Subject: Six-axis robot arm for picking cells

Hello,

We supply picking modules to packaging machine builders, who fit them into their own lines. Their operators work beside the machine without a fence. We need a six-axis collaborative arm with a suction tool and a hand-held teaching panel, 4,000 sets a year.

The arm carries 5 kg at the tool flange, tool included, at 850 mm from the base axis with the flange facing down. Every joint should do 180°/s and a full turn either way. It should return to a taught point within 0.1 mm and sense forces and moments at the tool. Arm, tool and panel together stay under 25 kg.

The bench has four M8 threads on a 132 mm circle and two 8 mm pins on a 120 mm circle. Foot and socket, without the plug, must stay inside a 180 mm circle. Our cabinet gives 48 V DC, 570 W at most on average, and a two-wire serial bus. The tool face is ISO 9409-1-50-4-M6, with an eight-pin M8 socket beside it giving 24 V at 1 A. Air comes at 5 bar in an 8 mm hose. The arm must meet IP54.

The tool lifts bottles of up to 0.5 kg by their caps out of crates 250 mm deep. Nothing thicker than 50 mm may enter the crate. A sideways knock of 150 N on the tool's tip must do no damage.

If the power fails, the arm must hold its load. Settling by a few centimetres is acceptable. The bottle must stay on the tool while there is air.

The panel needs a touch screen of about 12 inches and an emergency stop that survives a 200 N blow while the panel lies on a table.

We can pay about €9,000 a set. How and where you make it is up to you.

Regards,
Purchasing, picking modules

**Design reasoning**

## What 5 kg at 850 mm asks of each joint

The payload alone loads the shoulder with 5 × 9.81 × 0.85 = 42 Nm. With the arm's own weight I estimate 116 Nm, to be tested. At the elbow the stretched payload makes 5 × 9.81 × 0.492 = 24 Nm. At wrist 1, with the flange facing down, it makes 5 × 9.81 × 0.0997 = 4.9 Nm.

The links are 425 and 392.2 mm, and wrist 2 adds 99.7 mm. Stretched, with the flange down, the flange centre lies 917 mm ahead and 133 mm aside, 927 mm from the base axis. At 850 mm the elbow is still bent.

## Two joint sizes, used three times each

| Question | Chosen | Alternative | Why the alternative loses |
|---|---|---|---|
| Joint sizes | three large, three small | six large | gear and motor weigh 1.87 kg against 0.50; 4.1 kg more at 0.77 m adds 31 Nm, and 147 Nm exceeds the rated 129 |
| Elbow | large | small | 24 Nm of payload against 14 rated |
| Reducer | strain wave, 101:1 | planetary | 3 arcminutes of play are 0.74 mm at 850 mm |
| Brake | sprung pin in a star wheel | friction brake | for the same torque its magnet must lift a 240 N spring; the pin's spring needs under 1.5 N |
| Wires | loose, through hollow shafts | slip rings | six more bought parts, for a range of only one turn each way |
| Air hose | outside, in a conduit | through the shafts | 8 mm of hose in a 9.5 mm bore leaves no room for wires |

Two sizes also serve the price: most tools, test rigs and spares cover three joints.

## Torque, speed and holding

| | Large joint | Small joint |
|---|---|---|
| Motor through gear, at 80% | 1.6 × 101 × 0.8 = 129 Nm | 0.3 × 101 × 0.8 = 24 Nm |
| Gear's mean limit | 140 Nm | 14 Nm |
| Rated / peak | 129 / 150 Nm | 14 / 28 Nm |
| Brake clutch slips at | 204 Nm | 36 Nm |

At 180°/s the motors turn at 30 × 101 = 3,030 rpm. The reducer comes with a crossed roller bearing that carries the next link. A second encoder reads the output itself, so errors in the gear are seen.

Without power, a spring lifts the brake pin between the four arms of a star wheel. The star is clamped between two bronze discs: 2 × 0.3 × 240 N × 14 mm = 2.0 Nm, or 204 Nm at the joint. That is above the 150 Nm peak, yet it limits the shock on the gear. The solenoid holds the pin down on 0.1 A, which is 1.2 W in 120 ohm.

## Seams that close from outside

The large seams carry 11 face teeth with 30° flanks, drawn together by a two-part V clamp with two M4 screws. A missing twelfth tooth fixes the angle. At 204 Nm each tooth takes 204 / 0.0433 / 11 = 430 N.

On the 77 mm wrists the same clamp would leave a 41 mm bore, inside the 44 mm circle of the gear's screws. There, a collar over a plug with eight radial M3 screws does the work. Rubber bands cover both kinds. A PTFE ring lets the turning housing slide on the band.

## Tubes and elbow

The upper tube is 86 × 3 mm, bored to a 2.5 mm wall where its ends are bonded. At 204 Nm that section sees 204,000 × 43 / 572,000 = 15 MPa, against 276 in yield and some 95 in fatigue, so strength doesn't set the size. The forearm is 75 × 3 mm. Dowels clock the bonded ends.

The elbow is a hollow bend. Its wall is 4 mm, but 11 mm with a 6 mm fillet behind the forearm's lip, where the bending enters.

## Tool end and suction tool

Three spokes, 12 × 9.5 mm, join the tool flange to wrist 3. Each carries two full gauge bridges, so six signals give forces and moments. A 0.15 mm gap is meant to close before the gauges are harmed; whether the spokes give that much in time has yet to be calculated.

The tool is 385 mm long. Below the valve and its cable, about 279 mm is no thicker than 43 mm. The 22 mm cup pulls up to 0.085 × 380 mm² = 32 N, against 4.9 N of bottle. A bistable valve stays as it was when the power goes.

## Supply and wires

570 W at 48 V is 11.9 A. Three AWG22 wires a pole share it as far as the elbow. Behind that, one wire a pole follows, guarded by fuses of 5 A and then 3.5 A. Supply and bus have separate plugs, and grommets or ties grip each link at both ends. Slack loops spread the twist.

Each drive board sits in its joint, with a second processor that can cut torque and drop the brake. In the large joints an aluminium block leads the bridge's heat into the end shield.

## Materials and processes at 4,000 sets

| Pieces | Material | Process | What it asks of the shape |
|---|---|---|---|
| Joint housings | aluminium A380 | die casting, turning | three slides: output, cap and port; drafted cores |
| Elbow | aluminium A356 | gravity die casting, sand core | room for the core behind narrow lips |
| Foot, tube flares | aluminium 6061-T6 | forging, turning | round blanks; teeth or cavities milled |
| Clamps | aluminium 7075-T6 | forging, turning in pairs | equal halves |
| Tubes | aluminium 6061-T6 | drawn, ends bored | stock sizes |
| Output flanges | aluminium 7075-T6 | turning, milling | access from both sides |
| Rotor shafts | 42CrMo4 | turning, hardening, grinding | seal tracks smaller than press seats |
| Caps | PC-ABS | injection moulding | parted at the sloping rim |
| Pendant shells | PP | injection moulding | two-plate tools |
| Gaskets | foam | die cutting | flat outlines |

The price decides the housings: 24,000 a year repay three dies, and only seats, threads and seams are machined. Gears, motors, bearings, solenoids, display and ejector are bought.

## Assembly and service

Each joint is built as a module. The stator is bonded in; the shaft follows with its end shield, then gear and output flange, then brake, board and encoder from the cap end. Modules and tubes are joined from the foot outward, with wires fed through each seam. A joint's plugs are reached by taking off its cap. The output encoder's hub is clamped, so it comes off when a board is changed.

## Check against the brief

| Target | Verdict |
|---|---|
| 5 kg at 850 mm | reach met, 927 mm stretched level, and 850 mm with the flange up to 410 mm above the bench; torque 116 of 129 Nm estimated, to be tested |
| 180°/s | to be tested; the motors must turn at 3,030 rpm under load |
| Full turn either way | missed as a free sweep: the elbow's links meet at about 160°, the bench stops the shoulder, the long tool can meet the arm, and the air conduit has slack for picking moves only; the joints themselves have no stops, and their wires are laid for a full turn each way. I ask the buyer whether the cell can do with this: no arm on a bench can swing its shoulder right round, but whole turns of base, wrist 2 and wrist 3 could be had with longer loops of conduit and hose, still to be worked out. Wrist 1 could use them only with the tool turned aside: with the flange down its tip swings 99.6 + 385 = 485 mm out, and the elbow is 392 mm away |
| 0.1 mm, force sensing | to be tested |
| Under 25 kg | met, 21.8 kg |
| Bench pattern, 180 mm circle | met, 159 mm over the socket |
| Tool face and socket | met in size and pins; 24 V at a steady 1 A to be tested |
| 48 V, 570 W, bus | wiring sized for it; draw to be tested |
| IP54 | to be tested |
| 250 mm crate, 50 mm thick | reaching in met, 279 and 43 mm; lifting out not shown: to clear the rim, the flange must stand 250 + 385 = 635 mm plus the bottle's height above the crate's floor, but at 850 mm it rises only 410 mm above the bench. The buyer must say how low the crates stand and how tall the bottles are |
| 0.5 kg bottle | met by suction force; grip in fast moves to be tested |
| 150 N on the tip | to be tested; a powered wrist yields at 28 / 0.485 = 58 N |
| Hold without power | to be tested; the pins may let the flange sink about 22 mm before they catch, and clutch slip adds to it; the slip from full speed needs a sum of its own |
| Bottle stays on | suction stays on while air lasts; the cup's grip through the jolt of the brakes is to be tested |
| Screen, 200 N on the stop | 12.1 inch, met; feet stand on both sides of the button, strength to be tested |
| Work without a fence | not shown; contact forces of arm and tool must be measured against ISO/TS 15066, and the speed near people set by them |
| 5 bar, 8 mm hose | fitting and ejector suit it; the flow through the valve's 2 mm orifice must be compared with the ejector's demand |
| €9,000 | not costed; two joint sizes, castings and bought drives serve it, but suppliers' prices must confirm it before release |

Trade-offs I accept, save where I name a change:
- With its axis level, the flange carries 5 kg only if its centre lies less than 186 mm in front: the wrist gear's 14 Nm allow 14 / (5 × 9.81) = 285 mm from the wrist axis, and the flange lies 99.6 mm out.
- If the supply fails at full speed, the star's arm in a large joint meets the pin at 317 rad/s × 33 mm = 10 m/s. I estimate some 1,000 MPa at its root, while C45 yields at 490 and even quenched and tempered 42CrMo4 at some 900. So the stars are of spring steel 51CrV4, hardened to 48 HRC, which yields at some 1,400. A broken star would let the arm fall, and 1,400 / 1,000 = 1.4 is too little over a rough estimate. The star's arms must therefore become springier until the blow stays safely below yield; their shape is to be worked out, and repeated stops from full speed must then prove them.
- A crack in the elbow casting would drop forearm and load. With 8 mm behind the forearm's lip it would see an estimated 45 MPa in fast moves, against some 50 MPa in fatigue. Bending stress in that wall falls with the square of its thickness, so 11 mm leave 45 × (8 / 11)² = 24 MPa, a factor of 2.1. The thicker wall adds some 30 g, which is under 0.2 Nm at the shoulder. The sum covers the flat wall only, so the elbow still goes to the fatigue rig first.
- The forearm's bus pair bends somewhat tighter than is usual. As it flexes with the joint, this stays open: its path must be widened before release.

The model below still has the stiffer star arms, the bus pair's tight path and the short loops of conduit and hose. I hold back its release until the stars are changed and proven, the bus pair's path is widened, the elbow has passed the fatigue rig, suppliers' prices have confirmed the cost, and the buyer has answered on the full turn and the crates.

design.py (build123d, millimetres) builds the pieces and their assembly, and ends with product, the parts list, where each made piece names the folder of its shop programs. Its other words: bodies: what moves as one, the first standing still; joins: how the copies of a body hold; joints: a tree, each at 0 in the pose drawn; stops: copies that meet at the end of a range; couples: gears, screws, belts and cables; springs: their two ends; order: each copy with the way it comes from, and how far; show: about six seconds of the product at work; stands: false if it is held, hung or bolted down; mounted: what a wall, door or bench holds; beside: lies by the product; part_of: the larger machine; yearly: how many are made in a year; spec: the ratings, loads, sizes and flows of such a product; drives: what moves each axis; tools: tool points with their payload; harnesses: wires and cables with their ends, holds and runs, cut to length. Part 1 of 4:

FILE: design.py
"""Six-axis collaborative arm, 5 kg at 850 mm, with suction tool, conduit holders and pendant."""
import functools
import math
from types import SimpleNamespace

from build123d import *


# ---------------------------------------------------------------- axes
AXES = ["base", "shoulder", "elbow", "wrist 1", "wrist 2", "wrist 3"]
POSE = [-40, -77, -85, -108, 90, -40]  # the controller's joint angles
SHOULDER_HEIGHT, UPPER_ARM, FOREARM = 162.5, 425, 392.2
WRIST_1, WRIST_2, WRIST_3 = 133.3, 99.7, 99.6
UPPER_OFFSET, FORE_OFFSET = 137.8, 7  # the tubes beside the base axis
RATIO, EFFICIENCY, TRAVEL, SPEED = 101, 0.8, 360, 180

# ---------------------------------------------------------------- fits, on the radius
SLIP, CLOSE, BOND, TIGHT, K5, TRACK = 0.02, 0.01, 0.04, 0.015, 0.003, 0.05
LEAD, STOCK, CORE_DRAFT = 0.5, 0.5, 2  # lead-in chamfer, machining stock, draft of cores
PITCH = {2: 0.4, 3: 0.5, 4: 0.7, 6: 1, 8: 1.25}
CLEAR = {2: 2.2, 3: 3.4, 4: 4.5, 6: 6.6, 8: 8.5}
HEAD = {2: 3.8, 3: 5.5, 4: 7, 6: 10, 8: 13}  # ISO 4762
COUNTERBORE = {3: 6, 4: 7.5, 6: 11, 8: 14}

# ---------------------------------------------------------------- joint modules
# A module's z runs from its output to its cap
LARGE = SimpleNamespace(
    name="Large", r=58, out=69, band=11, blend=4.5, mouth=55,
    rim=35, rim_slope=23, crown=67, crown_slope=7, crown_edge=9, skirt=59.5, skirt_lean=4.5, skirt_tip=2, bead=60.5,
    gear=25, screw=4, screws=12, gear_r=55, gear_circle=51, ring_r=42.5, ring_circle=38.5, pitch_r=32, race_r=44,
    gear_z=-59, race_z=-47, brim=3, web_z=-25, web=4, gear_screw=30, ring_screw=25,
    bearing="6805", shaft=12.5, step=11, snap_groove=12, bearing_r=18.5, bearing_w=7, inner_ring=14.4, preload=60, seal_r=16, nose_seal_r=14, seal_w=4,
    tube=8.5, tube_wall=1.5, guide="6703", guide_r=11.5, stator=44, air_gap=30.5, magnet_seat=15, hub=16, stack_z=-15.5, stack=18, end_turns=4.5,
    motor_nm=1.6, nm_per_amp=0.135, gear_nm=140, peak_nm=150, clutch_n=240, lead_in=1,
    sleeve_z=10, post_circle=47, post_angles=(45, 135, -135, -45), shield_angle=90, brake_angle=90, brake_circle=36, encoder=22.25, reader=18.4,
    board=52, way=34, way_width=14, lead_angle=180, lead_notch=8, bridge_angle=-90, bridge=39, motor_socket=28, plug_way=13, grip=3.6,
    bay=20, bay_angles=(90, 180, -90, 0), cap_posts=(16, 8, 8, 16), socket=(35, 12), bus_socket=(41, 21.5))
SMALL = SimpleNamespace(
    name="Small", r=38.5, out=50, band=7, blend=6, mouth=36.3,
    rim=29, rim_slope=18, crown=59, crown_slope=0, crown_edge=10, skirt=39, skirt_lean=3, skirt_tip=0, bead=40,
    gear=14, screw=3, screws=8, gear_r=35, gear_circle=32, ring_r=25, ring_circle=22, pitch_r=18, race_r=26,
    gear_z=-42, race_z=-33, brim=2, web_z=-18.5, web=3, gear_screw=20, ring_screw=20,
    bearing="6803", shaft=8.5, step=7.5, snap_groove=8.1, bearing_r=13, bearing_w=5, inner_ring=9.95, preload=30, seal_r=11.5, nose_seal_r=10.5, seal_w=3,
    tube=6, tube_wall=1, guide="6701", guide_r=9, stator=25, air_gap=15, magnet_seat=10, hub=9, stack_z=-9, stack=8, end_turns=4,
    motor_nm=0.3, nm_per_amp=0.09, gear_nm=14, peak_nm=28, clutch_n=60, lead_in=0.6,
    sleeve_z=6, post_circle=30, post_angles=(67.5, 180, -67.5), shield_angle=112.5, brake_angle=124, brake_circle=22, encoder=15, reader=11.2,
    board=34, way=18, way_width=10, lead_angle=-90, lead_notch=5, bridge_angle=-135, bridge=24.5, motor_socket=18.2, plug_way=10.5, grip=1.8,
    bay=14, bay_angles=(124, -135, 0), cap_posts=(8, 8, 8), socket=(22, 11), bus_socket=(21.5, 18.2))
SIZES = [LARGE] * 3 + [SMALL] * 3
LARGE_PORT = UPPER_OFFSET - LARGE.out
SHORT_PORT = WRIST_2 - SMALL.out
LONG_PORT = WRIST_1 - FORE_OFFSET - SMALL.out
SLEEVE_WALL, RIB, SHIELD, SPIGOT, WAVE_SPRING = 3, 2.5, 6, 1.5, 1
ROTOR_RIM, ROTOR_WEB, ROTOR_HUB_WALL = 5.5, 4, 3  # of the large rotor; the rim is magnets and back iron
BUTTON_SCREW = 8  # one length for caps, bearing retainers and tie mount
RETAINER_NIP, SNAP_RING, SNAP_WIDTH = 0.04, 1.2, 1.75  # the rear bearing stands proud of the deck by the nip
PIN_D, PIN_PLAY, PIN_COLLAR, PIN_COLLAR_H, PIN_TAIL, PIN_STEM, STROKE = 5, 0.05, 10, 2, 8, 3, 2.5
BUSH_D, BUSH_LENGTH = 8, 8  # DIN 179
STAR, STAR_ARMS, STAR_HUB, STAR_ROOT, STAR_TIP = 2, 4, 3.5, 6, 3
DISC, DISC_WIDTH, DISC_PLAY, FLAT, CLUTCH_WASHER, CLUTCH_FREE = 1.5, 3, 0.05, 0.75, 1, 5.5  # the brake's slip clutch
NOSE_CONE, TRACK_CONE = 30, 15  # lead-ins of the two seal tracks
LINER, LINER_GRIP = 0.3, 0.04  # wall and oversize of the wire tube's liner
SPRING_D, SPRING_WIRE, SPRING_COILS, SPRING_FITTED, SPRING_FREE = 9.5, 0.5, 3, 4.5, 9.5  # 0.7 N braked and 1.45 N released
SOLENOID_D, SOLENOID_H, PLUNGER_D, PLUNGER_FOOT, COIL_OHMS = 13, 18, 3, 1, 120
BOARD_POST, PLATE_POST, PCB, PLATE, SHIELD_SCREW = 16, 10, 1.6, 1.5, 12
HEAT_BLOCK, HEAT_SCREW, HEAT_SCREW_PITCH, HEAT_SEAT, GAP_PAD = (8, 60, 14), 16, 50, 11, (8, 39, 1.5)  # under the large bridge
ENCODER, ENCODER_HUB, READ_GAP, HUB_SLIT, HUB_SCREW_ANGLE = 2, 6.5, 1.3, 0.8, 155  # a feeler sets 0.4 between disc and reader
TUBE_HEAD, GUIDE_WIDTH, GUIDE_WALL, GROMMET_LIP, FORE_GRIP, WRIST_SOCKET = 2, 4, 1.5, 1.2, 2.2, 30
BUS_GRIP, SUPPLY_OFF, BUS_OFF = 1.3, -1.1, 2.2  # the two bores of a grommet
CAP_WALL, BEAD, CAP_GAP, RECESS, SLIDE_RING = 2, 3.5, 1, 7, 0.8
CAP_ROOT = CAP_WALL / 2  # inside, where the screw recesses meet the wall
GASKET, GASKET_FREE = 2, 3  # closed-cell foam, squeezed by a third
PAD_ANGLE, PAD_WIDTH, PAD_TOP = 155, 15, 37  # raised pad on the small cap
SPINE, SPINE_WIDTH, SPINE_TOP = 0.4, 4, 49  # and the rib up to its back screw
for s in (LARGE, SMALL):
    s.rated_nm = math.floor(min(s.motor_nm * RATIO * EFFICIENCY, s.gear_nm))
    s.amps = round(s.rated_nm / (RATIO * EFFICIENCY * s.nm_per_amp))
    s.face_z = -s.out + s.band / 2 + SLIDE_RING
    s.floor_z = s.web_z + s.web
    s.boss_z = s.race_z + s.gear_screw + 6
    s.washer_z = s.web_z + 0.5
    s.front_z = s.washer_z + WAVE_SPRING
    s.seal_z = s.web_z - s.seal_w
    s.hub_z = s.stack_z + (s.stack - s.hub) / 2
    s.pilot_z = s.gear_z + s.brim
    s.nose_z = s.pilot_z - s.seal_w
    s.cam_z = s.pilot_z + 1
    s.ring_seat_z = s.gear_z - 5.5
    s.deck_z = s.sleeve_z + SHIELD
    s.snap_z = s.deck_z + RETAINER_NIP
    s.rear_z = s.snap_z - s.bearing_w
    s.star_z = s.deck_z + SPRING_FITTED + STROKE
    s.board_z = s.deck_z + BOARD_POST
    s.clutch_z = s.snap_z + SNAP_RING + CLUTCH_WASHER
    s.disc_zs, s.snap_zs = (s.star_z - DISC, s.star_z + STAR), (s.snap_z, s.star_z + STAR + DISC)
    s.shaft_top = s.board_z - READ_GAP
    s.motor_ring_z = s.shaft_top - ENCODER
    s.output_ring_z = s.board_z + PCB + READ_GAP
    s.guide_z = s.output_ring_z + ENCODER_HUB + 0.7
    s.tube_top = s.guide_z + GUIDE_WIDTH
    s.grommet_z = s.tube_top + GROMMET_LIP + 0.8
    s.plate_z = s.board_z + PCB + PLATE_POST
    s.tail, s.tube_seat, s.port_grommet = s.shaft - 1, s.tube + 0.5, s.board - 5
    s.flat, s.flat_z = s.shaft - TRACK - FLAT, s.disc_zs[0] - 0.5
    s.retainer_circle, s.retainer_angles = s.bearing_r + 4, [s.brake_angle + a for a in (60, 180, 300)]
    s.shield_angles = (s.shield_angle, -s.shield_angle)
    s.screw_angles = [(k + 0.5) * 360 / s.screws for k in range(s.screws)]

# ---------------------------------------------------------------- seams under the bands
FLANK, LAND, TEETH, TOOTH, CAVITY = 30, 2, 12, 1.4, 1.8  # clamped seam; one tooth is left out to clock it
LAND_GAP = 0.2  # the faces between the teeth stay apart, so that the flanks bear without play
CLAMP_WIDTH, CLAMP_GAP, CLAMP_SEAT, CLAMP_RECESS, CLAMP_SCREW, CLAMP_THREAD = 10.5, 2.5, 8, 7.5, 16, 8.5  # the screws are drawn up to 5 kN
COLLAR_R, COLLAR_BORE, COLLAR_END, PLUG_END = 36, 33, 6, 4  # screwed seam
BAND_STRETCH, BAND_SQUEEZE = 0.4, 0.115  # on the radius; of the width, between the shoulders
SEAM_SCREW, SEAM_SCREW_R, SEAM_SINK = 8, 35.8, 6.72  # ISO 10642 M3
SEAM_ANGLES = [0, 45, 90, 135, 185, 225, 270, 315]  # one odd screw clocks it
LARGE.recess_z, SMALL.recess_z = -LARGE.out + 2.2, -SMALL.out + 1

# ---------------------------------------------------------------- foot, tubes, elbow
FOOT_R, FOOT_RIM, FOOT_BORE, BOLT_CIRCLE, BOLT_SEAT = 74.5, 20, 51, 66, 12
BOLT_ANGLES, FOOT_BOLT = (45, 135, 225, 315), 25
SCALLOP_ROOT, SCALLOP_R, SCALLOP_ANGLE = 58.5, 10.5, 48
BREAK_R, BREAK_ARC = 74, 25  # beyond this radius the edge of each pocket's floor is broken
FOOT_PIN, FOOT_PIN_CIRCLE, FOOT_PIN_DEPTH = 8, 60, 9
INLET_Z, INLET_FACE, INLET_D, INLET_THREAD = 10, 73.5, 16, 12
TIE_ANGLE, TIE_SCREW_R, TIE_R, TIE_POCKET, TIE_Z, TIE_MOUNT_H = -62, 56, 39, 12, 7, 2.5  # the wires are tied down behind the inlet
EARTH_ANGLE, EARTH_SCREW, EARTH_WASHER, EARTH_RING = -118, 8, 0.5, 0.8  # the earth screw lies in a like pocket, which is masked from the anodising
FOOT_SEAM = SHOULDER_HEIGHT - LARGE.out
UPPER_R, FORE_R, FLARE_RIM = 43, 37.5, 4
TUBE_WALL, LAP_WALL = 3, 2.5  # drawn tube, bored where the ends are bonded in
FORE_BORE = FORE_R - LAP_WALL
FLARE_PIN, FLARE_PIN_LENGTH, FLARE_PIN_Z, FLARE_PIN_PROUD, NOTCH, NOTCH_LENGTH, NOTCH_CORNER = 3, 6, 3, 1, 1.5, 5, 1  # the dowel that clocks a flare
ELBOW_R, ELBOW_REACH, ELBOW_WALL = 47, 80, 4
ELBOW_ENDS, ELBOW_ROOT = (ELBOW_WALL, 11), 6  # the walls behind its two lips, and the fillet behind the forearm's, which takes the arm's bending
ELBOW_SIDE = UPPER_OFFSET - LARGE.out - FORE_OFFSET
UPPER_LENGTH = UPPER_ARM - 2 * LARGE_PORT
FORE_LENGTH = FOREARM - SHORT_PORT - ELBOW_REACH
END_RIM, END_LAP, END_BORE = 2, 16, 27  # bonded end of the forearm tube
KEY_D, KEY_LENGTH, KEY_CIRCLE, KEY_ANGLE = 2, 6, 34.6, 22.5  # the dowel that keys it to the tube

# ---------------------------------------------------------------- tool end; z = 0 on the flange face
FLANGE_R, FLANGE_BORE, FLANGE_FLOOR, FLANGE_MOUTH, MOUTH_Z = 37.5, 33, 17, 35, 41.5
INSERT_D, INSERT_LENGTH = 8, 9  # steel threads for the tool's screws
ISO_SPIGOT, ISO_STEP, ISO_RECESS, ISO_DEPTH, ISO_CIRCLE, ISO_PIN = 31.5, 6.5, 15.75, 6, 25, 6  # ISO 9409-1-50-4-M6
TOOL_SEAM = WRIST_3 - SMALL.out
SOCKET_Z, SOCKET_FACE, SOCKET_FLAT = 31, 35, 12
SENSOR_R, SENSOR_BORE, SENSOR_RING, SENSOR_HUB = 32.5, 29.5, 22, 15
SPOKE_HEIGHT, SPOKE_WIDTH, SPOKE_ROOTS, SPOKE_SLOT = 9.5, 12, (15, 28), 4
OVERLOAD_GAP, HUB_THREAD = 0.15, 7.2  # the flange's rim meets the sensor before the gauges are harmed
HUB_DOWEL, DOWEL_CIRCLE, DOWEL_TIGHT, SEAL_Z, SEAL_BORE, SEAL_CORD = 4, 11, 0.02, 38.5, 63, 1.5
HUB_CIRCLE, TOOL_POST_CIRCLE, TOOL_POST, TOOL_BOARD = 10, 25.2, 5, 29.1
WINDOW_ANGLES, SPOKE_ANGLES, HUB_ANGLES, TOOL_POST_ANGLES = (0, 120, 240), (60, 180, 300), range(30, 360, 60), (90, 210, 330)
SPOKE_Z = FLANGE_FLOOR + 0.5
LEDGE_Z = SPOKE_Z + SPOKE_HEIGHT
ADAPTER_R, ADAPTER_H, ADAPTER_SEAT, ADAPTER_THREAD = 34, 21, 8, 20
MOUNT_R, MOUNT_H, AIR_Z, AIR_FACE, MOUNT_TURN = 27, 75, 10, 25, 20
MOUNT_STUD, EJECTOR_STUD, STEM_STUD, NIPPLE_STUD, GALLERY, GALLERY_END, GALLERY_PLUG = 24, 20, 35, 10, 9, 42, 8
EJECTOR_R, EJECTOR_H, NOSE_R, NOSE_H, EJECTOR_THREAD = 21.5, 70, 11, 28, 20
EJECTOR_CORE, SILENCER = 13, (-28, -2)  # the core carries the stem past the exhaust
EJECTOR_SCREWS, NOSE_GROOVE = ((-122, -45, 7), (-80, -61, 4)), -93  # angle, height and head
STEM_R, STEM_H, STEM_THREAD, NIPPLE_THREAD, NIPPLE_H, CUP_R, CUP_H = 9, 170, 16, 10, 6, 11, 15
VALVE_BOX, VALVE_Z, VALVE_FLAT, VALVE_WAY, FINE = (12, 20, 46), 68, 34, 4, 1.5
MOUNT_Z = -ADAPTER_H
EJECTOR_Z = MOUNT_Z - MOUNT_H
STEM_Z = EJECTOR_Z - EJECTOR_H - NOSE_H
NIPPLE_Z = STEM_Z - STEM_H
CUP_Z = NIPPLE_Z - NIPPLE_H

# ---------------------------------------------------------------- conduit holders
CONDUIT_D, HOLDER_WIDTH, HOLDER_WALL, HOLDER_RISE, SADDLE, SADDLE_ANGLE = 31, 18, 4, 34, 19, 20
STRAP_WIDTH, STRAP, SADDLE_TOP, SWIVEL_Z, SWIVEL_D = 20, 1.5, 4, 9.5, 10
SWIVELS, CONDUIT_LEANS = (-10, 45, -40, 15), (-25, 10, 15, -5)
UPPER_STRAPS, FORE_STRAPS = (109, 281), (115, 314)  # from the shoulder axis, from the elbow axis
CONDUIT = [[(78, -141, -25), (81, -133, 25), (92, -92, 62), (109, -55, 75), (134, -5, 75), (160, 65, 93), (155, 100, 144), (132, 120, 196)],  # the slack at the base
           [(153, 120, 461), (174, 75, 473), (167, 20, 476), (141, -25, 487), (116, -65, 542), (86, -65, 603), (52, -30, 655)]]  # and at the elbow
VALVE_LOOP = [(45, -12, -45), (20, -38, -85), (-20, -42, -104), (-52, -15, -90), (-50, 22, -66), (-20, 46, -60), (12, 44, -65)]  # about the flange
HOSE = [(15, -165, 50), (-35, -95, 35), (-50, -20, 5), (-30, 42, -20), (18, 50, -45), (55, 22, -80), (58, -10, -122), (23, -45, -150), (-23, -55, -164), (-58, 0, -154)]  # about wrist 3

# ---------------------------------------------------------------- pendant
PENDANT_AT, PENDANT_W, PENDANT_D, PENDANT_BROW, PENDANT_CORNER = (-17, -312), 300, 208, 23, 20
PENDANT_SPLIT, PENDANT_H, PENDANT_WALL, BACK_TAPER, FRONT_TAPER, BELLY, BELLY_Z = 32, 42, 2.5, 5, 6, 22, 15
SCREEN, SCREEN_Y = (263, 165), -1.5
DISPLAY, DISPLAY_SEAL, BOSS_OFF = (278, 184, 7), 3, 3.7  # the usual module of that size; the screw bosses round it locate it
DISPLAY_Z = PENDANT_H - PENDANT_WALL - GASKET
STOP_AT, STOP_HOLE, POWER_AT, POWER_HOLE = (-26, 105), 16, (26, 105), 12
PENDANT_SCREWS = [(0, 119)] + [(i * x, SCREEN_Y + k * y) for i in (-1, 1) for k in (-1, 1)
                               for x, y in ((DISPLAY[0] / 2 + BOSS_OFF, 36), (126, DISPLAY[1] / 2 + BOSS_OFF), (42, DISPLAY[1] / 2 + BOSS_OFF))]
PANEL_BOARD, PANEL_AT, PANEL_HOLES, PANEL_Z, LEAD_SOCKET_Y = (110, 56), (0, 20), (100, 46), 10, -17.5
BUMPERS = [(k * x, y) for x, y in ((100, -66), (110, 64), (45, 115)) for k in (-1, 1)]  # the last two stand out behind the stop button
BUMPER_D, BUMPER_H, BUMPER_STEM, BUMPER_DEPTH = 10, 5, 5, 6
FREEDRIVE_AT, HAND_STRAP, HAND_STRAP_X, HAND_STRAP_SPAN = (-72, 52), (25, 116), -105, 96  # on the back
BOOT_NECK, BOOT_LENGTH, PENDANT_LEAD = 12, 75, 7
STOP_NETS, POWER_NETS = ["STOP1_OUT", "STOP1_IN", "STOP2_OUT", "STOP2_IN"], ["ON_OUT", "ON_IN", "+12V", "LAMP"]
DISPLAY_NETS, FREEDRIVE_NETS = ["+12V", "GND", "TOUCH_TX", "TOUCH_RX"], ["FREEDRIVE", "GND"]
LEAD_NETS = ["+12V", "GND", "BUS_A", "BUS_B"] + STOP_NETS + POWER_NETS[:2]


# ================================================================ helpers
def tan(angle):
    return math.tan(math.radians(angle))


def cos(angle):
    return math.cos(math.radians(angle))


def sin(angle):
    return math.sin(math.radians(angle))


def polar(r, angle, side=0):
    """The point r out along a direction, and side to the left of it."""
    return (r * cos(angle) - side * sin(angle), r * sin(angle) + side * cos(angle))


DOWN, ALONG_X = Rot(180, 0, 0), Rot(0, 90, 0)


def circle_of(r, angles, z=0, down=False):
    """Places on a bolt circle, looking up or down."""
    return [Rot(0, 0, a) * Pos(r, 0, z) * (DOWN if down else Pos()) for a in angles]


def radial(r, angles, z=0):
    """Places round a barrel, looking outward."""
    return [Rot(0, 0, a) * Pos(r, 0, z) * ALONG_X for a in angles]


def outline(points, plane=Plane.XY):
    """A closed sketch. A corner (u, v, "C", size) is chamfered, (u, v, "R", size) rounded."""
    with BuildSketch(plane) as sketch:
        with BuildLine():
            Polyline([p[:2] for p in points], close=True)
        make_face()
        for u, v, kind, size in (p for p in points if len(p) == 4):
            corner = sketch.vertices().sort_by_distance((u, v, 0))[0]
            chamfer(corner, size) if kind == "C" else fillet(corner, size)
    return sketch.sketch


def section(points):
    """The half section (r, z) of a round piece."""
    return outline(points, Plane.XZ)


def ring(inner, outer, z0, z1, edge=0):
    corner = ("C", edge) if edge else ()
    return [(inner, z0, *corner), (outer, z0, *corner), (outer, z1, *corner), (inner, z1, *corner)]


def to_axis(wall, r=0):
    """Closes a wall (r, z) to a section: on the axis, or at radius r."""
    return [(r, wall[0][1]), *wall, (r, wall[-1][1])]


def moved(points, z, way=1):
    return [(p[0], z + way * p[1], *p[2:]) for p in points]


UP = (Align.CENTER, Align.CENTER, Align.MIN)
SUNK = (Align.CENTER, Align.CENTER, Align.MAX)


def holes(places, d, depth):
    """Flat-bottomed holes under the places."""
    with Locations(*places):
        Cylinder(d / 2, depth, align=SUNK, mode=Mode.SUBTRACT)


def tapped(places, d, depth, pitch=None):
    """Blind threads; the core hole goes three pitches further."""
    pitch = pitch or PITCH[d]
    holes(places, d, depth)
    holes(places, d - pitch, depth + 3 * pitch)


def slope_plane(z, angle):
    return Plane((0, 0, z), x_dir=(cos(angle), 0, sin(angle)), z_dir=(-sin(angle), 0, cos(angle)))


# ================================================================ seams
def clamp_sizes(r):
    """Radii of a clamped seam under a band of radius r."""
    return SimpleNamespace(outer=r - 2.2, screw=r - 7.4, lip=r - 11.5, neck=r - 14.5, bore=r - 18)


BIG, MID = clamp_sizes(LARGE.r), clamp_sizes(ELBOW_R)
SHOULDER = LARGE.band / 2
TOOTH_ANGLES = [k * 360 / TEETH for k in range(1, TEETH)]
TOOTH_FOOT = CAVITY / tan(FLANK)


def lip(c, proud=0):
    """The clamping lip from its bore to its shoulder; z runs from the seam into the piece."""
    return [(c.bore, -proud), (c.lip, -proud), (c.lip, LAND), (c.neck, LAND + (c.lip - c.neck) * tan(FLANK)), (c.neck, SHOULDER)]


def teeth(c, seam, cavities=False):
    """Face teeth that stand on a seam toward its +z, or the cavities that take them."""
    tip = TOOTH_FOOT - TOOTH / tan(FLANK)
    top = [(0, CAVITY)] if cavities else [(tip, TOOTH), (-tip, TOOTH)]
    with BuildPart() as row:
        for angle in TOOTH_ANGLES:
            start = Plane(Rot(0, 0, angle) * Plane.YZ.offset(c.bore - 2).location)
            extrude(outline([(-TOOTH_FOOT, 0), (TOOTH_FOOT, 0), *top], start), c.lip - c.bore + 3, dir=start.z_dir)
        if not cavities:
            revolve(section(ring(c.bore, c.lip, -1, CAVITY)), Axis.Z, mode=Mode.INTERSECT)
    return seam * row.part


def clamp_profile(c):
    inner, root, half = c.neck + 0.7, c.lip + 0.4, CLAMP_WIDTH / 2
    mouth, floor = (LAND + (c.lip - r) * tan(FLANK) for r in (inner, root))
    return [(inner, -half), (c.outer, -half, "C", LEAD), (c.outer, half, "C", LEAD), (inner, half),
            (inner, mouth), (root, floor), (root, -floor), (inner, -mouth)]


def clamp_screw_seat(c):
    return Pos(CLAMP_SEAT, c.screw, 0) * ALONG_X


def clamp_thread(c):
    return Pos(CLAMP_GAP / 2, -c.screw, 0) * Rot(0, -90, 0)


def clamp_half(c):
    with BuildPart() as part:
        revolve(section(clamp_profile(c)), Axis.Z)
        split(bisect_by=Plane.YZ.offset(CLAMP_GAP / 2))
        holes([clamp_screw_seat(c)], CLEAR[4], CLAMP_SEAT)
        with BuildSketch(Plane.YZ.offset(CLAMP_SEAT)):
            with Locations((c.screw + 5, 0)):
                SlotCenterToCenter(10, CLAMP_RECESS)
        extrude(amount=c.outer, mode=Mode.SUBTRACT)
        tapped([clamp_thread(c)], 4, CLAMP_THREAD)
    return part.part


def make_large_clamp():
    return clamp_half(BIG)


def make_elbow_clamp():
    return clamp_half(MID)


def collar_holes(seam):
    """Countersunk holes of a screwed seam; the countersink runs out in the shoulder behind the band."""
    over = COLLAR_R + 1 - SEAM_SCREW_R
    with Locations(*[seam * p for p in radial(SEAM_SCREW_R, SEAM_ANGLES)]):
        Cylinder(CLEAR[3] / 2, 4, align=SUNK, mode=Mode.SUBTRACT)
        with Locations((0, 0, over)):
            Cone(1, SEAM_SINK / 2 + over, SEAM_SINK / 2 + over - 1, align=SUNK, mode=Mode.SUBTRACT)


def band_profile(seat, outer, gap):
    """As cut from 50 Shore rubber: tighter than its seat and wider than its gap."""
    half = round(gap / (1 - BAND_SQUEEZE) / 2, 1)
    return ring(seat - BAND_STRETCH, outer, -half, half)


LARGE_BAND = band_profile(BIG.outer, LARGE.r, LARGE.band)
ELBOW_BAND = band_profile(MID.outer, ELBOW_R, LARGE.band)
SMALL_BAND = band_profile(COLLAR_R, SMALL.r, SMALL.band)


def make_large_band():
    return turned(LARGE_BAND)


def make_elbow_band():
    return turned(ELBOW_BAND)


def make_small_band():
    return turned(SMALL_BAND)


RING_SEAT = LARGE.mouth + 1.3


def slide_ring_profile(s):
    return ring((RING_SEAT if s is LARGE else COLLAR_R) + 0.1, s.r - 0.1, 0, SLIDE_RING)


def slide_ring(s):
    with BuildPart() as part:
        revolve(section(slide_ring_profile(s)), Axis.Z)
    return part.part


def make_large_slide_ring():
    return slide_ring(LARGE)


def make_small_slide_ring():
    return slide_ring(SMALL)


# ================================================================ housings
def port_seam(port):
    """The seam at a side port; its z points out of the port."""
    return Pos(port, 0, 0) * ALONG_X


def housing_skin(s, port, stock=0):
    """Barrel and port, blended, up to the sloping rim."""
    with BuildPart() as part:
        with Locations(Pos(0, 0, s.face_z - stock) * Rot(0, 0, 180)):
            Cylinder(s.r, 3 * s.r, align=UP)
        with Locations(ALONG_X):
            Cylinder(s.r - 0.5, port - s.band / 2 + stock, align=UP)
        fillet(part.edges().filter_by(GeomType.BSPLINE), s.blend)
        split(bisect_by=slope_plane(s.rim, s.rim_slope), keep=Keep.BOTTOM)
    return part.part


def motor_room(s):
    """What the die's core leaves from the cap end: motor sleeve, bearing hub, screw bosses, posts and ribs."""
    top, sleeve_top, hub_top = s.crown + 5, s.sleeve_z + STOCK, s.front_z + s.bearing_w
    lean, hub_lean = (sleeve_top - s.floor_z) * tan(CORE_DRAFT), (hub_top - s.floor_z) * tan(3 * CORE_DRAFT)
    sleeve, hub = s.stator + SLEEVE_WALL, s.bearing_r + SLEEVE_WALL
    with BuildPart() as part:
        revolve(Rot(0, 0, 180) * section([
            (0, s.seal_z + STOCK), (s.seal_r - 0.8, s.seal_z + STOCK), (s.seal_r - 0.4, s.washer_z + STOCK),
            (s.bearing_r - 0.9, s.washer_z + STOCK), (s.bearing_r - 0.4, hub_top), (hub, hub_top), (hub + hub_lean, s.floor_z, "R", 1),
            (s.stator - 0.3 - lean, s.floor_z, "R", 1), (s.stator - 0.3, sleeve_top), (sleeve, sleeve_top), (sleeve + lean, s.floor_z, "R", 1),
            (s.r - 4.2, s.floor_z, "R", 1), (s.r - 2.3, top), (0, top)]), Axis.Z)
        posts = s.post_angles + s.shield_angles
        bosses = [a for a in s.screw_angles if a not in posts and a - 360 not in posts]
        ribs = [a for a in bosses if 90 < a < 270]
        for angles, width, height, taper in ((bosses, s.screw + 2.5, s.boss_z, CORE_DRAFT), (posts, 5.5, sleeve_top, 1.2), (ribs, RIB - 0.7, s.sleeve_z - 2, CORE_DRAFT)):
            with BuildSketch(Plane.XY.offset(height)):
                with Locations(*circle_of((s.stator + s.r) / 2, angles)):
                    Rectangle(s.r - s.stator - 4, width)
            extrude(amount=s.web_z - height, taper=-taper, mode=Mode.SUBTRACT)
    return part.part


def port_room(s, port):
    """What the die's core leaves from the port: the wire way and, round a clamping lip, ribbed pockets."""
    end, start = port + 10, s.r / 2
    bore = (BIG.bore if s is LARGE else COLLAR_BORE) - 0.2
    with BuildPart() as way:
        with Locations(Pos(start, 0, 0) * ALONG_X):
            Cone(bore - (end - start) * tan(1.5), bore, end - start, align=UP)
        revolve(section([(0, -s.out), (s.r, -s.out), (s.r, s.boss_z + 0.5), (s.r - 5, s.boss_z + 1), (s.r - 5, s.crown), (0, s.crown)]), Axis.Z, mode=Mode.SUBTRACT)
    if s is SMALL:
        return way.part
    with BuildPart() as pockets:
        lean = (end - 15) * tan(CORE_DRAFT)
        revolve(outline([(end, BIG.lip + 0.2), (end, s.r - 2.8), (15, s.r - 2.8 - lean), (15, BIG.lip + 0.2 + lean)]), Axis.X)
        with BuildSketch(Plane.YZ.offset(end)):
            with PolarLocations(s.r - 7, 8, 22.5):
                Rectangle(12, RIB - 1.5)
        extrude(amount=14 - end, taper=-CORE_DRAFT, mode=Mode.SUBTRACT)
        Cylinder(s.r, 3 * s.r, rotation=(0, 0, 180), mode=Mode.SUBTRACT)
    return way.part + pockets.part


def gear_hub(s):
    """The gear's side of the web as cast: it lies a little behind the turned shoulder."""
    return [(s.race_r + 0.5, s.web_z + STOCK), (s.seal_r + 4.5, s.web_z + STOCK), (s.seal_r + 3, s.seal_z - 1.5), (s.shaft + 1.3, s.seal_z - 1.5), (s.shaft + 1, s.seal_z + STOCK)]


def gear_seat(s):
    mouth = [(s.gear_r + LEAD, s.face_z - STOCK), (s.gear_r, s.face_z)] if s is LARGE else [
        (s.mouth + LEAD, s.face_z), (s.mouth, s.face_z + LEAD), (s.mouth, s.gear_z + 1), (s.gear_r, s.gear_z + 1, "C", LEAD)]
    return [*mouth, (s.gear_r, s.web_z), (s.race_r + 1, s.web_z)]


def hub_seats(s):
    """Lip seal, wave washer and the front bearing, which floats on it."""
    top = s.front_z + s.bearing_w
    return [(s.bearing_r + 2 * LEAD, top + LEAD), (s.bearing_r, top - LEAD), (s.bearing_r, s.washer_z), (s.seal_r, s.washer_z, "C", 0.3), (s.seal_r, s.seal_z), (s.shaft, s.seal_z)]


def stator_seat(s):
    """End shield and stator."""
    return [(s.board + 0.5, s.sleeve_z + 2), (s.board + 0.5, s.sleeve_z), (s.stator, s.sleeve_z, "C", LEAD), (s.stator, s.stack_z), (s.stator - 2, s.stack_z)]


def port_profile(s):
    """The turned end of a port; z runs from the seam out of the port."""
    back = -s.band / 2
    if s is LARGE:
        return [*moved(lip(BIG, TOOTH), 0, -1), (s.r - 0.5, back), (s.r - 0.5, back - 1), (BIG.bore, back - 1)]
    return [(COLLAR_BORE, COLLAR_END, "C", LEAD), (COLLAR_R, COLLAR_END, "C", LEAD), (COLLAR_R, back), (s.r - 0.5, back),
            (s.r - 0.5, -PLUG_END - 1), (COLLAR_BORE, -PLUG_END - 1)]


def housing(s, port):
    seam = port_seam(port)
    across = Plane(seam * Plane.XZ.location)
    with BuildPart() as part:
        add(housing_skin(s, port))
        if s is LARGE:
            revolve(outline([*moved(lip(BIG), 0, -1), (BIG.bore, -SHOULDER)], across), Axis.X)
            add(teeth(BIG, seam))
            revolve(section(ring(s.gear_r - 1, RING_SEAT, s.face_z - STOCK, s.face_z)), Axis.Z)
        else:
            revolve(outline([*port_profile(s)[:3], (COLLAR_BORE, -s.band / 2)], across), Axis.X)
        add(motor_room(s), mode=Mode.SUBTRACT)
        add(port_room(s, port), mode=Mode.SUBTRACT)
        bore, depth = port_profile(s)[-1]
        holes([seam], 2 * bore, -depth)
        for wall in (gear_seat(s) + gear_hub(s), hub_seats(s), stator_seat(s)):
            revolve(section(to_axis(wall)), Axis.Z, mode=Mode.SUBTRACT)
        tapped(circle_of(s.gear_circle, s.screw_angles, s.web_z, down=True), s.screw, gear_thread(s))
        tapped(circle_of(s.post_circle, s.post_angles + s.shield_angles, s.sleeve_z), 3, 7)
        if s is SMALL:
            collar_holes(seam)
    return part.part


def gear_thread(s):
    return s.race_z + s.gear_screw - s.web_z + 1.2


def make_large_housing():
    return housing(LARGE, LARGE_PORT)


def make_small_housing():
    return housing(SMALL, SHORT_PORT)


def make_long_housing():
    return housing(SMALL, LONG_PORT)


# ================================================================ caps
def cap_rim(s):
    return slope_plane(s.rim, s.rim_slope).offset(CAP_GAP)


def cap_seats(s):
    """Where the cap lies on its standoffs."""
    return [Rot(0, 0, a) * Pos(s.post_circle, 0, s.plate_z + PLATE + h) for a, h in zip(s.post_angles, s.cap_posts)]


def cap_dome(s, inset, root=0):
    """The cap's skin, or the surface that lies inset under it, with the screw recesses; root rounds the edges where they meet it."""
    low, height = s.rim - s.r * tan(s.rim_slope), 90
    foot = s.skirt - inset + 5 * tan(s.skirt_lean)
    with BuildPart() as part:
        with Locations(Pos(0, 0, low) * Rot(0, s.skirt_tip, 0) * Pos(0, 0, -5)):
            Cone(foot, foot - height * tan(s.skirt_lean), height, align=UP)
        split(bisect_by=slope_plane(s.crown - inset, s.crown_slope), keep=Keep.BOTTOM)
        fillet(part.faces().filter_by(GeomType.PLANE).sort_by(Axis.Z)[-1].edges(), s.crown_edge - inset)
        for seat in cap_seats(s):
            with BuildSketch(Plane(seat).offset(CAP_WALL - inset)):
                with Locations((10, 0)):
                    SlotCenterToCenter(20, RECESS + 1.5 * inset)
            extrude(amount=20, taper=-3, mode=Mode.SUBTRACT)
            if root:
                fillet(part.edges(Select.NEW), root)
    return part.part


def rim_oval(s, r, lift):
    """A circle of radius r about the joint's axis, as it falls on the sloping rim."""
    plane = cap_rim(s)
    with BuildSketch(slope_plane(s.rim + CAP_GAP / plane.z_dir.Z + lift, s.rim_slope)) as oval:
        Ellipse(r / cos(s.rim_slope), r)
    return oval.sketch


def gasket_bed(s):
    """The rebate in the cap's bead."""
    with BuildPart() as bed:
        loft([rim_oval(s, s.r + 0.55, -1), rim_oval(s, s.r + 0.4, (GASKET - CAP_GAP) / cos(s.rim_slope))], ruled=True)
    return bed.part


def cap(s):
    with BuildPart() as part:
        add(cap_dome(s, 0))
        if s is SMALL:
            edge = Plane(Rot(0, 0, PAD_ANGLE) * Pos(s.skirt - 3.4, 0, PAD_TOP))
            with BuildSketch(edge):
                Rectangle(6, PAD_WIDTH)
            extrude(amount=-25, taper=-1)
            low = s.rim - s.r * tan(s.rim_slope)
            spine = [(-s.skirt - SPINE + (z - low) * tan(s.skirt_lean), z) for z in (low, SPINE_TOP)]
            extrude(section(spine + [(x + 1.2, z) for x, z in spine[::-1]]), SPINE_WIDTH / 2, both=True)
        split(bisect_by=cap_rim(s))
        loft([rim_oval(s, s.bead, 0), rim_oval(s, s.bead - 0.1, BEAD - 1.2), rim_oval(s, s.bead - 0.9, BEAD - 0.2), rim_oval(s, s.bead - 4, BEAD + 0.6)], ruled=True)
        add(cap_dome(s, CAP_WALL, CAP_ROOT), mode=Mode.SUBTRACT)
        add(gasket_bed(s), mode=Mode.SUBTRACT)
        holes([seat * Pos(0, 0, CAP_WALL) for seat in cap_seats(s)], CLEAR[3], CAP_WALL)
    return part.part


def make_large_cap():
    return cap(LARGE)


def make_small_cap():
    return cap(SMALL)


def gasket_ovals(s):
    """Half axes of the gasket's outer and inner edge."""
    return [(r / cos(s.rim_slope), r) for r in (s.r + 0.3, s.r - 2.8)]


def gasket(s):
    outer, inner = gasket_ovals(s)
    with BuildPart() as part:
        with BuildSketch():
            Ellipse(*outer)
            Ellipse(*inner, mode=Mode.SUBTRACT)
        extrude(amount=GASKET_FREE)
    return part.part


def make_large_gasket():
    return gasket(LARGE)


def make_small_gasket():
    return gasket(SMALL)


# ================================================================ made pieces inside a joint
def output_flange_profile(s):
    inside = [(s.pitch_r - SLIP, s.gear_z), (s.pitch_r - SLIP, s.pilot_z, "C", LEAD), (s.nose_seal_r, s.pilot_z, "C", LEAD),
              (s.nose_seal_r, s.nose_z), (s.tube_seat, s.nose_z, "C", 0.3), (s.tube_seat, s.recess_z, "C", 0.3)]
    if s is LARGE:
        return [*moved(lip(BIG, -LAND_GAP)[:-1], -s.out), (BIG.neck, s.gear_z, "C", LEAD), *inside, (BIG.bore, s.recess_z)]
    end, stop, plug = -s.out - PLUG_END, -s.out + COLLAR_END, COLLAR_BORE - SLIP
    return [(17, end, "C", 1), (plug, end, "C", LEAD), (plug, stop), (s.gear_r, stop), (s.gear_r, s.gear_z, "C", LEAD), *inside, (17, s.recess_z)]


def output_flange(s):
    seam, seats = Pos(0, 0, -s.out), circle_of(s.ring_circle, s.screw_angles, s.ring_seat_z)
    with BuildPart() as part:
        revolve(section(output_flange_profile(s)), Axis.Z)
        holes(seats, COUNTERBORE[s.screw], 10)
        holes([p * DOWN for p in seats], CLEAR[s.screw], 10)
        if s is LARGE:
            add(teeth(BIG, seam, cavities=True), mode=Mode.SUBTRACT)
        else:
            tapped(radial(COLLAR_BORE, SEAM_ANGLES, -s.out), 3, 6)
    return part.part


def make_large_output_flange():
    return output_flange(LARGE)


def make_small_output_flange():
    return output_flange(SMALL)


def wire_tube_profile(s):
    """Pressed into the output flange up to its head; head, seat and shank are turned in one chucking. Its tip runs in the cover plate's bearing."""
    bore, head, mouth, seat = s.tube - s.tube_wall, s.tube + 3, s.recess_z - TUBE_HEAD, s.tube_seat + TIGHT
    return [(bore, mouth, "R", 1.5), (head, mouth, "C", 0.3), (head, s.recess_z), (seat, s.recess_z), (seat, s.nose_z, "C", 0.3), (s.tube - CLOSE, s.nose_z),
            (s.tube - CLOSE, s.tube_top, "C", 0.3), (bore, s.tube_top, "C", 0.3)]


def turned(points):
    with BuildPart() as part:
        revolve(section(points), Axis.Z)
    return part.part


def make_large_wire_tube():
    return turned(wire_tube_profile(LARGE))


def make_small_wire_tube():
    return turned(wire_tube_profile(SMALL))


def nose_profile(s, stock=0):
    """The ground steps of the gear end: seal, wave generator, seal, bearing.
    Each seal's track begins with a cone, and lies under the press seat behind it, so that nothing is driven over it."""
    nose, cam, track, journal = (r + (stock or fit) for r, fit in ((s.step, -TRACK), (s.step, TIGHT), (s.shaft, -TRACK), (s.shaft, K5)))
    tip, stop = s.nose_z + 0.5, s.race_z + 1
    return [(nose - s.lead_in - stock / 2, tip), (nose, tip + s.lead_in / tan(NOSE_CONE)), (nose, s.cam_z - 0.2), (cam, s.cam_z), (cam, stop),
            (track - s.lead_in, stop), (track, stop + s.lead_in / tan(TRACK_CONE)), (track, s.washer_z - 0.2), (journal, s.washer_z), (journal, s.front_z + s.bearing_w)]


def snap_grooves(s, stock=0):
    """The clutch's spring pushes the two rings apart, against the outer flanks."""
    spans = ((K5, s.snap_zs[0], s.snap_zs[0] + SNAP_RING + 0.05), (-TRACK, s.snap_zs[1] - 0.05, s.snap_zs[1] + SNAP_RING))
    return [[(s.shaft + (stock or fit), low), (s.snap_groove, low), (s.snap_groove, high), (s.shaft + (stock or -TRACK), high)] for fit, low, high in spans]


def tail_seats(s, stock=0):
    """The ground steps (r, from, to) of the motor end: magnets, the fixed bearing between shoulder and snap ring, clutch, encoder."""
    return [(r + (stock or fit), start, end) for r, fit, start, end in (
        (s.magnet_seat, -BOND, s.hub_z, s.hub_z + s.hub), (s.shaft, K5, s.rear_z, s.snap_z),
        (s.shaft, -TRACK, s.snap_z + SNAP_RING, s.motor_ring_z), (s.tail, CLOSE, s.motor_ring_z, s.shaft_top))]


def rotor_shaft_profile(s, stock=0):
    bore, stop, collar = s.tube + s.tube_wall - 0.5, s.shaft + 1.2, s.magnet_seat + 1
    (magnets, low, high), (journal, *_), (clutch, *_), (tail, *_) = tail_seats(s, stock)
    return to_axis([
        *nose_profile(s, stock), (stop, s.front_z + s.bearing_w), (stop, low - 1.2), (collar, low - 1.2), (collar, low), (magnets, low), (magnets, high - 3 * stock),
        (stop, high + 2), (stop, s.rear_z), (journal, s.rear_z), *sum(snap_grooves(s, stock), []),
        (clutch, s.motor_ring_z, "C", 0.2), (tail, s.motor_ring_z), (tail, s.shaft_top, "C", 0.2)], bore)


def rotor_shaft(s):
    """Hardened to 50 HRC for the lip seals and the star wheel. Two flats drive the friction discs."""
    with BuildPart() as part:
        revolve(section(rotor_shaft_profile(s)), Axis.Z)
        with Locations(*circle_of(s.flat + FLAT, (0, 180), s.flat_z)):
            Box(2 * FLAT, 2 * s.shaft, s.shaft_top - s.flat_z, align=UP, mode=Mode.SUBTRACT)
    return part.part


def make_large_rotor_shaft():
    return rotor_shaft(LARGE)


def make_small_rotor_shaft():
    return rotor_shaft(SMALL)


def disc_bore(s):
    with BuildSketch() as bore:
        Circle(s.shaft)
        Rectangle(2 * (s.flat + DISC_PLAY), 3 * s.shaft, mode=Mode.INTERSECT)
    return bore.sketch


def friction_disc(s):
    """A wave spring clamps the star between two of these, and takes up their wear.
    Dry, at a friction of 0.3, the star slips at 2 Nm (small: 0.36), before the gear is overloaded."""
    with BuildPart() as part:
        with BuildSketch():
            Circle(s.shaft + DISC_WIDTH)
            add(disc_bore(s), mode=Mode.SUBTRACT)
        extrude(amount=DISC)
    return part.part


def make_large_friction_disc():
    return friction_disc(LARGE)


def make_small_friction_disc():
    return friction_disc(SMALL)


def end_shield_profile(s):
    under, lip_r = s.sleeve_z - SPIGOT, s.bearing_r - 2
    return [(lip_r, under - 1), (s.air_gap, under - 1, "C", LEAD), (s.air_gap, under), (s.stator - SLIP, under, "C", LEAD), (s.stator - SLIP, s.sleeve_z), (s.board, s.sleeve_z),
            (s.board, s.deck_z, "C", LEAD), (s.bearing_r, s.deck_z, "C", LEAD), (s.bearing_r, s.rear_z), (lip_r, s.rear_z)]


HEAT_AT = circle_of(LARGE.bridge, [LARGE.bridge_angle], LARGE.deck_z)[0]
HEAT_SCREWS = [Pos(0, k * HEAT_SCREW_PITCH / 2, 0) for k in (-1, 1)]

def end_shield(s):
    with BuildPart() as part:
        revolve(section(end_shield_profile(s)), Axis.Z)
        holes(circle_of(s.post_circle, s.post_angles + s.shield_angles, s.deck_z), CLEAR[3], 10)
        holes(circle_of(s.brake_circle, [s.brake_angle], s.deck_z), BUSH_D - DOWEL_TIGHT, 10)
        holes(shield_threads(s), 3, 10)
        with BuildSketch():  # ways for the wires from the port and for the motor leads
            with Locations(*circle_of(s.way + s.r / 2, (0, s.lead_angle))):
                SlotOverall(s.r, s.way_width)
        extrude(amount=s.board_z, mode=Mode.SUBTRACT)
    return part.part


def shield_threads(s):
    return circle_of(s.retainer_circle, s.retainer_angles, s.deck_z) + [HEAT_AT * p for p in HEAT_SCREWS if s is LARGE]


def make_large_end_shield():
    return end_shield(LARGE)


def make_small_end_shield():
    return end_shield(SMALL)


def retainer_outline(s):
    return [corner for a in s.retainer_angles for corner in ((*polar(s.retainer_circle + 6.5, a), "R", 4), (*polar(s.bearing_r + 2.5, a + 60), "R", 10))]


def retainer(s):
    """Clamps the rear bearing's outer ring on the end shield's lip: this bearing takes the gear's thrust both ways."""
    with BuildPart() as part:
        extrude(outline(retainer_outline(s)), PLATE, dir=(0, 0, 1))
        Hole(s.bearing_r - 2)
        holes(circle_of(s.retainer_circle, s.retainer_angles, PLATE), CLEAR[3], PLATE)
    return part.part


def make_large_bearing_retainer():
    return retainer(LARGE)


def make_small_bearing_retainer():
    return retainer(SMALL)


def make_heat_block():
    """Leads the heat of the bridge's transistors from the gap pad into end shield and housing."""
    with BuildPart() as part:
        Box(*HEAT_BLOCK, align=UP)
        holes([p * DOWN for p in HEAT_SCREWS], CLEAR[3], HEAT_SEAT)
        holes([p * Pos(0, 0, HEAT_SEAT) * DOWN for p in HEAT_SCREWS], COUNTERBORE[3], HEAT_SEAT)
    return part.part


def star_outline(s):
    """Few arms leave the pin time to rise between them; slender and tapered, they spring under the blow."""
    hub, tip, step = s.shaft + STAR_HUB, s.brake_circle - PIN_STEM / 2 - 0.6, 360 / STAR_ARMS
    arm = ((hub, -STAR_ROOT / 2, 3), (tip, -STAR_TIP / 2, 1), (tip, STAR_TIP / 2, 1), (hub, STAR_ROOT / 2, 3))
    return [corner for k in range(STAR_ARMS)
            for corner in ((*polar(hub + 1, k * step), "R", hub - 4), *((*polar(r, (k + 0.5) * step, side), "R", radius) for r, side, radius in arm))]


def star_wheel(s):
    """Of 51CrV4, hardened to 48 HRC for the blow of the pin."""
    with BuildPart() as part:
        extrude(outline(star_outline(s)), STAR, dir=(0, 0, 1))
        Hole(s.shaft)
    return part.part


def make_large_star_wheel():
    return star_wheel(LARGE)


def make_small_star_wheel():
    return star_wheel(SMALL)


PIN_TOP, PIN_R, PIN_ROOT = BOARD_POST + PCB - STROKE - PLUNGER_FOOT, (PIN_D - PIN_PLAY) / 2, 0.2
BRAKE_PIN = [(0, -PIN_TAIL), (PIN_R, -PIN_TAIL, "C", 0.3), (PIN_R, SPRING_FITTED, "R", PIN_ROOT), (PIN_COLLAR / 2, SPRING_FITTED),
             (PIN_COLLAR / 2, SPRING_FITTED + PIN_COLLAR_H), (PIN_STEM / 2, SPRING_FITTED + PIN_COLLAR_H, "R", PIN_ROOT), (PIN_STEM / 2, PIN_TOP, "C", 0.3), (0, PIN_TOP)]


def make_brake_pin():
    """Held down by the solenoid; without power the spring lifts its square-edged collar between the star's arms.
    To free it, the motor first turns the star off the collar."""
    return turned(BRAKE_PIN)


def make_brake_spring():
    return turned(ring(SPRING_D / 2 - SPRING_WIRE, SPRING_D / 2, 0, SPRING_FITTED))


def cover_plate_outline(s):
    """An ear at each standoff; cut back between them for the plugs and the solenoid."""
    return [corner for post, bay in zip(s.post_angles, s.bay_angles)
            for corner in (*((*polar(s.post_circle + 4.3, post, side), "R", 3) for side in (-4.5, 4.5)), (*polar(s.bay, bay), "R", 5))]


def cover_plate(s):
    """Its bearing centres it on the wire tube before the standoffs are tightened."""
    with BuildPart() as part:
        extrude(outline(cover_plate_outline(s)), PLATE, dir=(0, 0, 1))
        Hole(s.guide_r + GUIDE_WALL)
        holes(circle_of(s.post_circle, s.post_angles, PLATE), CLEAR[3], PLATE)
    return part.part


def make_large_cover_plate():
    return cover_plate(LARGE)


def make_small_cover_plate():
    return cover_plate(SMALL)


def bearing_cup_profile(s):
    """Bonded in the cover plate: it holds the wire tube's bearing and, over it, the grommet."""
    wall, deck, top, ledge = s.guide_r + GUIDE_WALL - BOND, s.plate_z + PLATE, s.grommet_z + PCB, s.guide_r - 1
    return [(s.guide_r + CLOSE, s.guide_z, "C", 0.3), (wall, s.guide_z, "C", 0.3), (wall, deck), (s.guide_r + 3, deck), (s.guide_r + 3, top, "C", 1),
            (s.plug_way / 2, top), (s.plug_way / 2, s.grommet_z), (ledge, s.grommet_z), (ledge, s.tube_top), (s.guide_r + CLOSE, s.tube_top)]


def make_large_bearing_cup():
    return turned(bearing_cup_profile(LARGE))


def make_small_bearing_cup():
    return turned(bearing_cup_profile(SMALL))


def drive_board(s):
    with BuildPart() as part:
        with BuildSketch():
            Circle(s.board)
            Circle(s.tube + 1, mode=Mode.SUBTRACT)
            with Locations((s.port_grommet, 0)):  # seat of the grommet on the wires from the port
                Circle(s.plug_way / 2, mode=Mode.SUBTRACT)
                Rectangle(s.plug_way, s.plug_way - 2, align=(Align.MIN, Align.CENTER), mode=Mode.SUBTRACT)
            with Locations(*circle_of(s.board, [s.lead_angle])):  # notch for the motor leads
                RectangleRounded(2 * s.lead_notch, s.lead_notch, 2, mode=Mode.SUBTRACT)
        extrude(amount=PCB)
        holes(circle_of(s.post_circle, s.post_angles, PCB), 3.2, PCB)
        holes(circle_of(s.brake_circle, [s.brake_angle], PCB), PLUNGER_D + 1.5, PCB)
    return part.part


def make_large_drive_board():
    return drive_board(LARGE)


def make_small_drive_board():
    return drive_board(SMALL)


# ================================================================ bought pieces inside a joint
def make_flexspline(s):
    cup, edge, brim = s.pitch_r - 0.1, s.gear_r - SLIP, s.race_r + 2.5
    with BuildPart() as part:
        revolve(section([(cup - 0.6, s.pilot_z + 0.5), (cup, s.pilot_z + 0.5), (cup, s.web_z - 1.2), (brim, s.web_z - 1.2), (brim, s.web_z - s.brim),
                         (edge, s.web_z - s.brim), (edge, s.web_z, "C", LEAD), (brim, s.web_z), (brim, s.web_z - 0.6), (cup - 0.6, s.web_z - 0.6)]), Axis.Z)
        holes(circle_of(s.gear_circle, s.screw_angles, s.web_z), CLEAR[s.screw], s.brim)
    return part.part


def make_circular_spline(s):
    with BuildPart() as part:
        revolve(section(ring(s.pitch_r, s.ring_r, s.gear_z, s.race_z, 0.4)), Axis.Z)
        holes(circle_of(s.ring_circle, s.screw_angles, s.race_z), CLEAR[s.screw], s.race_z - s.gear_z)
    return part.part


def puller_threads(s):
    return circle_of((s.step + 2 + 0.75 * s.pitch_r) / 2, (0, 180), s.cam_z + 1.5)


def make_wave_generator(s):
    """Hub, cam and thin ball bearing. It is pressed on while the shaft's tail stands on the anvil, and drawn off by the two threads in its web."""
    low, high, edge, cam, hub = s.cam_z, s.race_z + 1, s.pitch_r - 0.8, 0.75 * s.pitch_r, s.step + 2
    with BuildPart() as part:
        revolve(section([(s.step, low), (hub, low), (hub, low + 1.5), (cam, low + 1.5), (cam, low), (edge, low, "C", 0.4),
                         (edge, high, "C", 0.4), (cam, high), (cam, high - 1.5), (hub, high - 1.5), (hub, high), (s.step, high, "C", 0.1)]), Axis.Z)
        holes([p * DOWN for p in puller_threads(s)], 3, high - low)
    return part.part


def make_outer_race(s):
    top = s.web_z - s.brim
    middle = (s.race_z + top) / 2
    with BuildPart() as part:
        revolve(section([(s.race_r + 0.1, s.race_z), (s.gear_r - SLIP, s.race_z, "C", 0.2), (s.gear_r - SLIP, top), (s.race_r + 0.1, top),
                         (s.race_r + 0.1, middle + 3), (s.race_r + 3.1, middle), (s.race_r + 0.1, middle - 3)]), Axis.Z)
        holes(circle_of(s.gear_circle, s.screw_angles, top), CLEAR[s.screw], top - s.race_z)
    return part.part


def ring_thread(s):
    return s.ring_seat_z + s.ring_screw - s.race_z + 1.5


def make_inner_race(s):
    top = s.web_z - s.brim
    middle = (s.race_z + top) / 2
    with BuildPart() as part:
        revolve(section([(s.pitch_r + 0.7, s.race_z), (s.race_r, s.race_z), (s.race_r, middle - 3), (s.race_r + 3, middle),
                         (s.race_r, middle + 3), (s.race_r, top), (s.pitch_r + 0.7, top)]), Axis.Z)
        holes(circle_of(s.ring_circle, s.screw_angles, s.race_z, down=True), s.screw, ring_thread(s))
    return part.part


def make_stator(s):
    """Wound tooth by tooth, which keeps the end turns low. The large motor's rated torque asks under 16 kPa of its air gap."""
    low, high, inner, outer = s.stack_z, s.stack_z + s.stack, s.air_gap + 2, s.stator - 2
    return turned([(s.air_gap, low), (inner, low), (inner, low - s.end_turns, "R", 2), (outer, low - s.end_turns, "R", 2), (outer, low),
                   (s.stator - BOND, low, "C", 0.3), (s.stator - BOND, high), (outer, high), (outer, high + s.end_turns, "R", 2),
                   (inner, high + s.end_turns, "R", 2), (inner, high), (s.air_gap, high)])


def make_magnet_ring(s):
    """The large rotor's rim stands on a web, and is wider than its hub."""
    outer, low, high = s.air_gap - 0.5, s.stack_z - 0.5, s.stack_z + s.stack + 0.5
    if s is SMALL:
        return turned(ring(s.magnet_seat, outer, low, high, 0.4))
    hub, rim, web = s.magnet_seat + ROTOR_HUB_WALL, outer - ROTOR_RIM, (low + high - ROTOR_WEB) / 2
    side = [(s.magnet_seat, s.hub_z, "C", 0.4), (hub, s.hub_z), (hub, web, "R", 1), (rim, web, "R", 1), (rim, low), (outer, low, "C", 0.4)]
    return turned(side + moved(side, low + high, -1)[::-1])


def raceway(r, width):
    return [(r, 0), (r, width / 2 - 1.2), (r + width / 5, width / 2 - 0.6), (r + width / 5, width / 2 + 0.6), (r, width / 2 + 1.2), (r, width)]


def bearing_ring(seat, race, width):
    return turned([(seat, width, "C", 0.3), (seat, 0, "C", 0.3), *raceway(race + (0.08 if seat > race else 0), width)])


def make_bearing_inner(s):
    return bearing_ring(s.shaft, s.inner_ring, s.bearing_w)


def make_bearing_outer(s):
    return bearing_ring(s.bearing_r, s.inner_ring, s.bearing_w)


def make_tube_bearing_inner(s):
    return bearing_ring(s.tube, s.tube + 1.1, GUIDE_WIDTH)


def make_tube_bearing_outer(s):
    return bearing_ring(s.guide_r, s.tube + 1.1, GUIDE_WIDTH)


def make_snap_ring(s):
    with BuildPart() as part:
        revolve(section(ring(s.snap_groove, s.snap_groove + SNAP_WIDTH, 0, SNAP_RING)), Axis.Z, 340)
    return part.part


def make_brake_bush():
    return turned(ring(PIN_D / 2, BUSH_D / 2, 0, BUSH_LENGTH, 0.3))


def make_gap_pad():
    """The transistors squeeze it to 1."""
    with BuildPart() as part:
        Box(*GAP_PAD, align=UP)
    return part.part


def make_lip_seal(inner, outer, width):
    return turned([(inner + 0.6, 0), (outer, 0, "C", 0.4), (outer, width), (outer - 1, width), (outer - 1, 1), (inner + 1.4, 1),
                   (inner + 0.8, width - 0.4), (inner, width - 0.4), (inner, width - 1.2)])


def make_wave_spring(inner, outer, height=WAVE_SPRING):
    return turned(ring(inner, outer, 0, height))


def make_clutch_washer(s):
    return turned(ring(s.shaft, s.bearing_r - 2.5, -CLUTCH_WASHER, 0))


def make_wire_liner(s):
    """Drawn into the wire tube from end to end, which its oversize grips, and flared round its mouth."""
    bore, mouth, _, bend = wire_tube_profile(s)[0]
    outer, inner, brim = bore + LINER_GRIP, bore + LINER_GRIP - LINER, s.tube + 2
    return turned([(outer, s.tube_top), (outer, mouth, "R", bend), (brim, mouth), (brim, mouth - LINER), (inner, mouth - LINER, "R", bend + LINER), (inner, s.tube_top)])


def make_motor_encoder(s):
    """Pressed against a shoulder of its own. Both encoders are nonius discs of 32 and 31 pole pairs on a steel back.
    Their field dies away within 2 mm, short of the other's reader."""
    return turned([(s.tail, 0, "C", 0.1), (s.encoder, 0), (s.encoder, ENCODER), (s.tail, ENCODER)])


def hub_screw_seat(s):
    return Rot(0, 0, HUB_SCREW_ANGLE) * Pos(3, s.tube + 2.7, ENCODER_HUB - 2) * ALONG_X
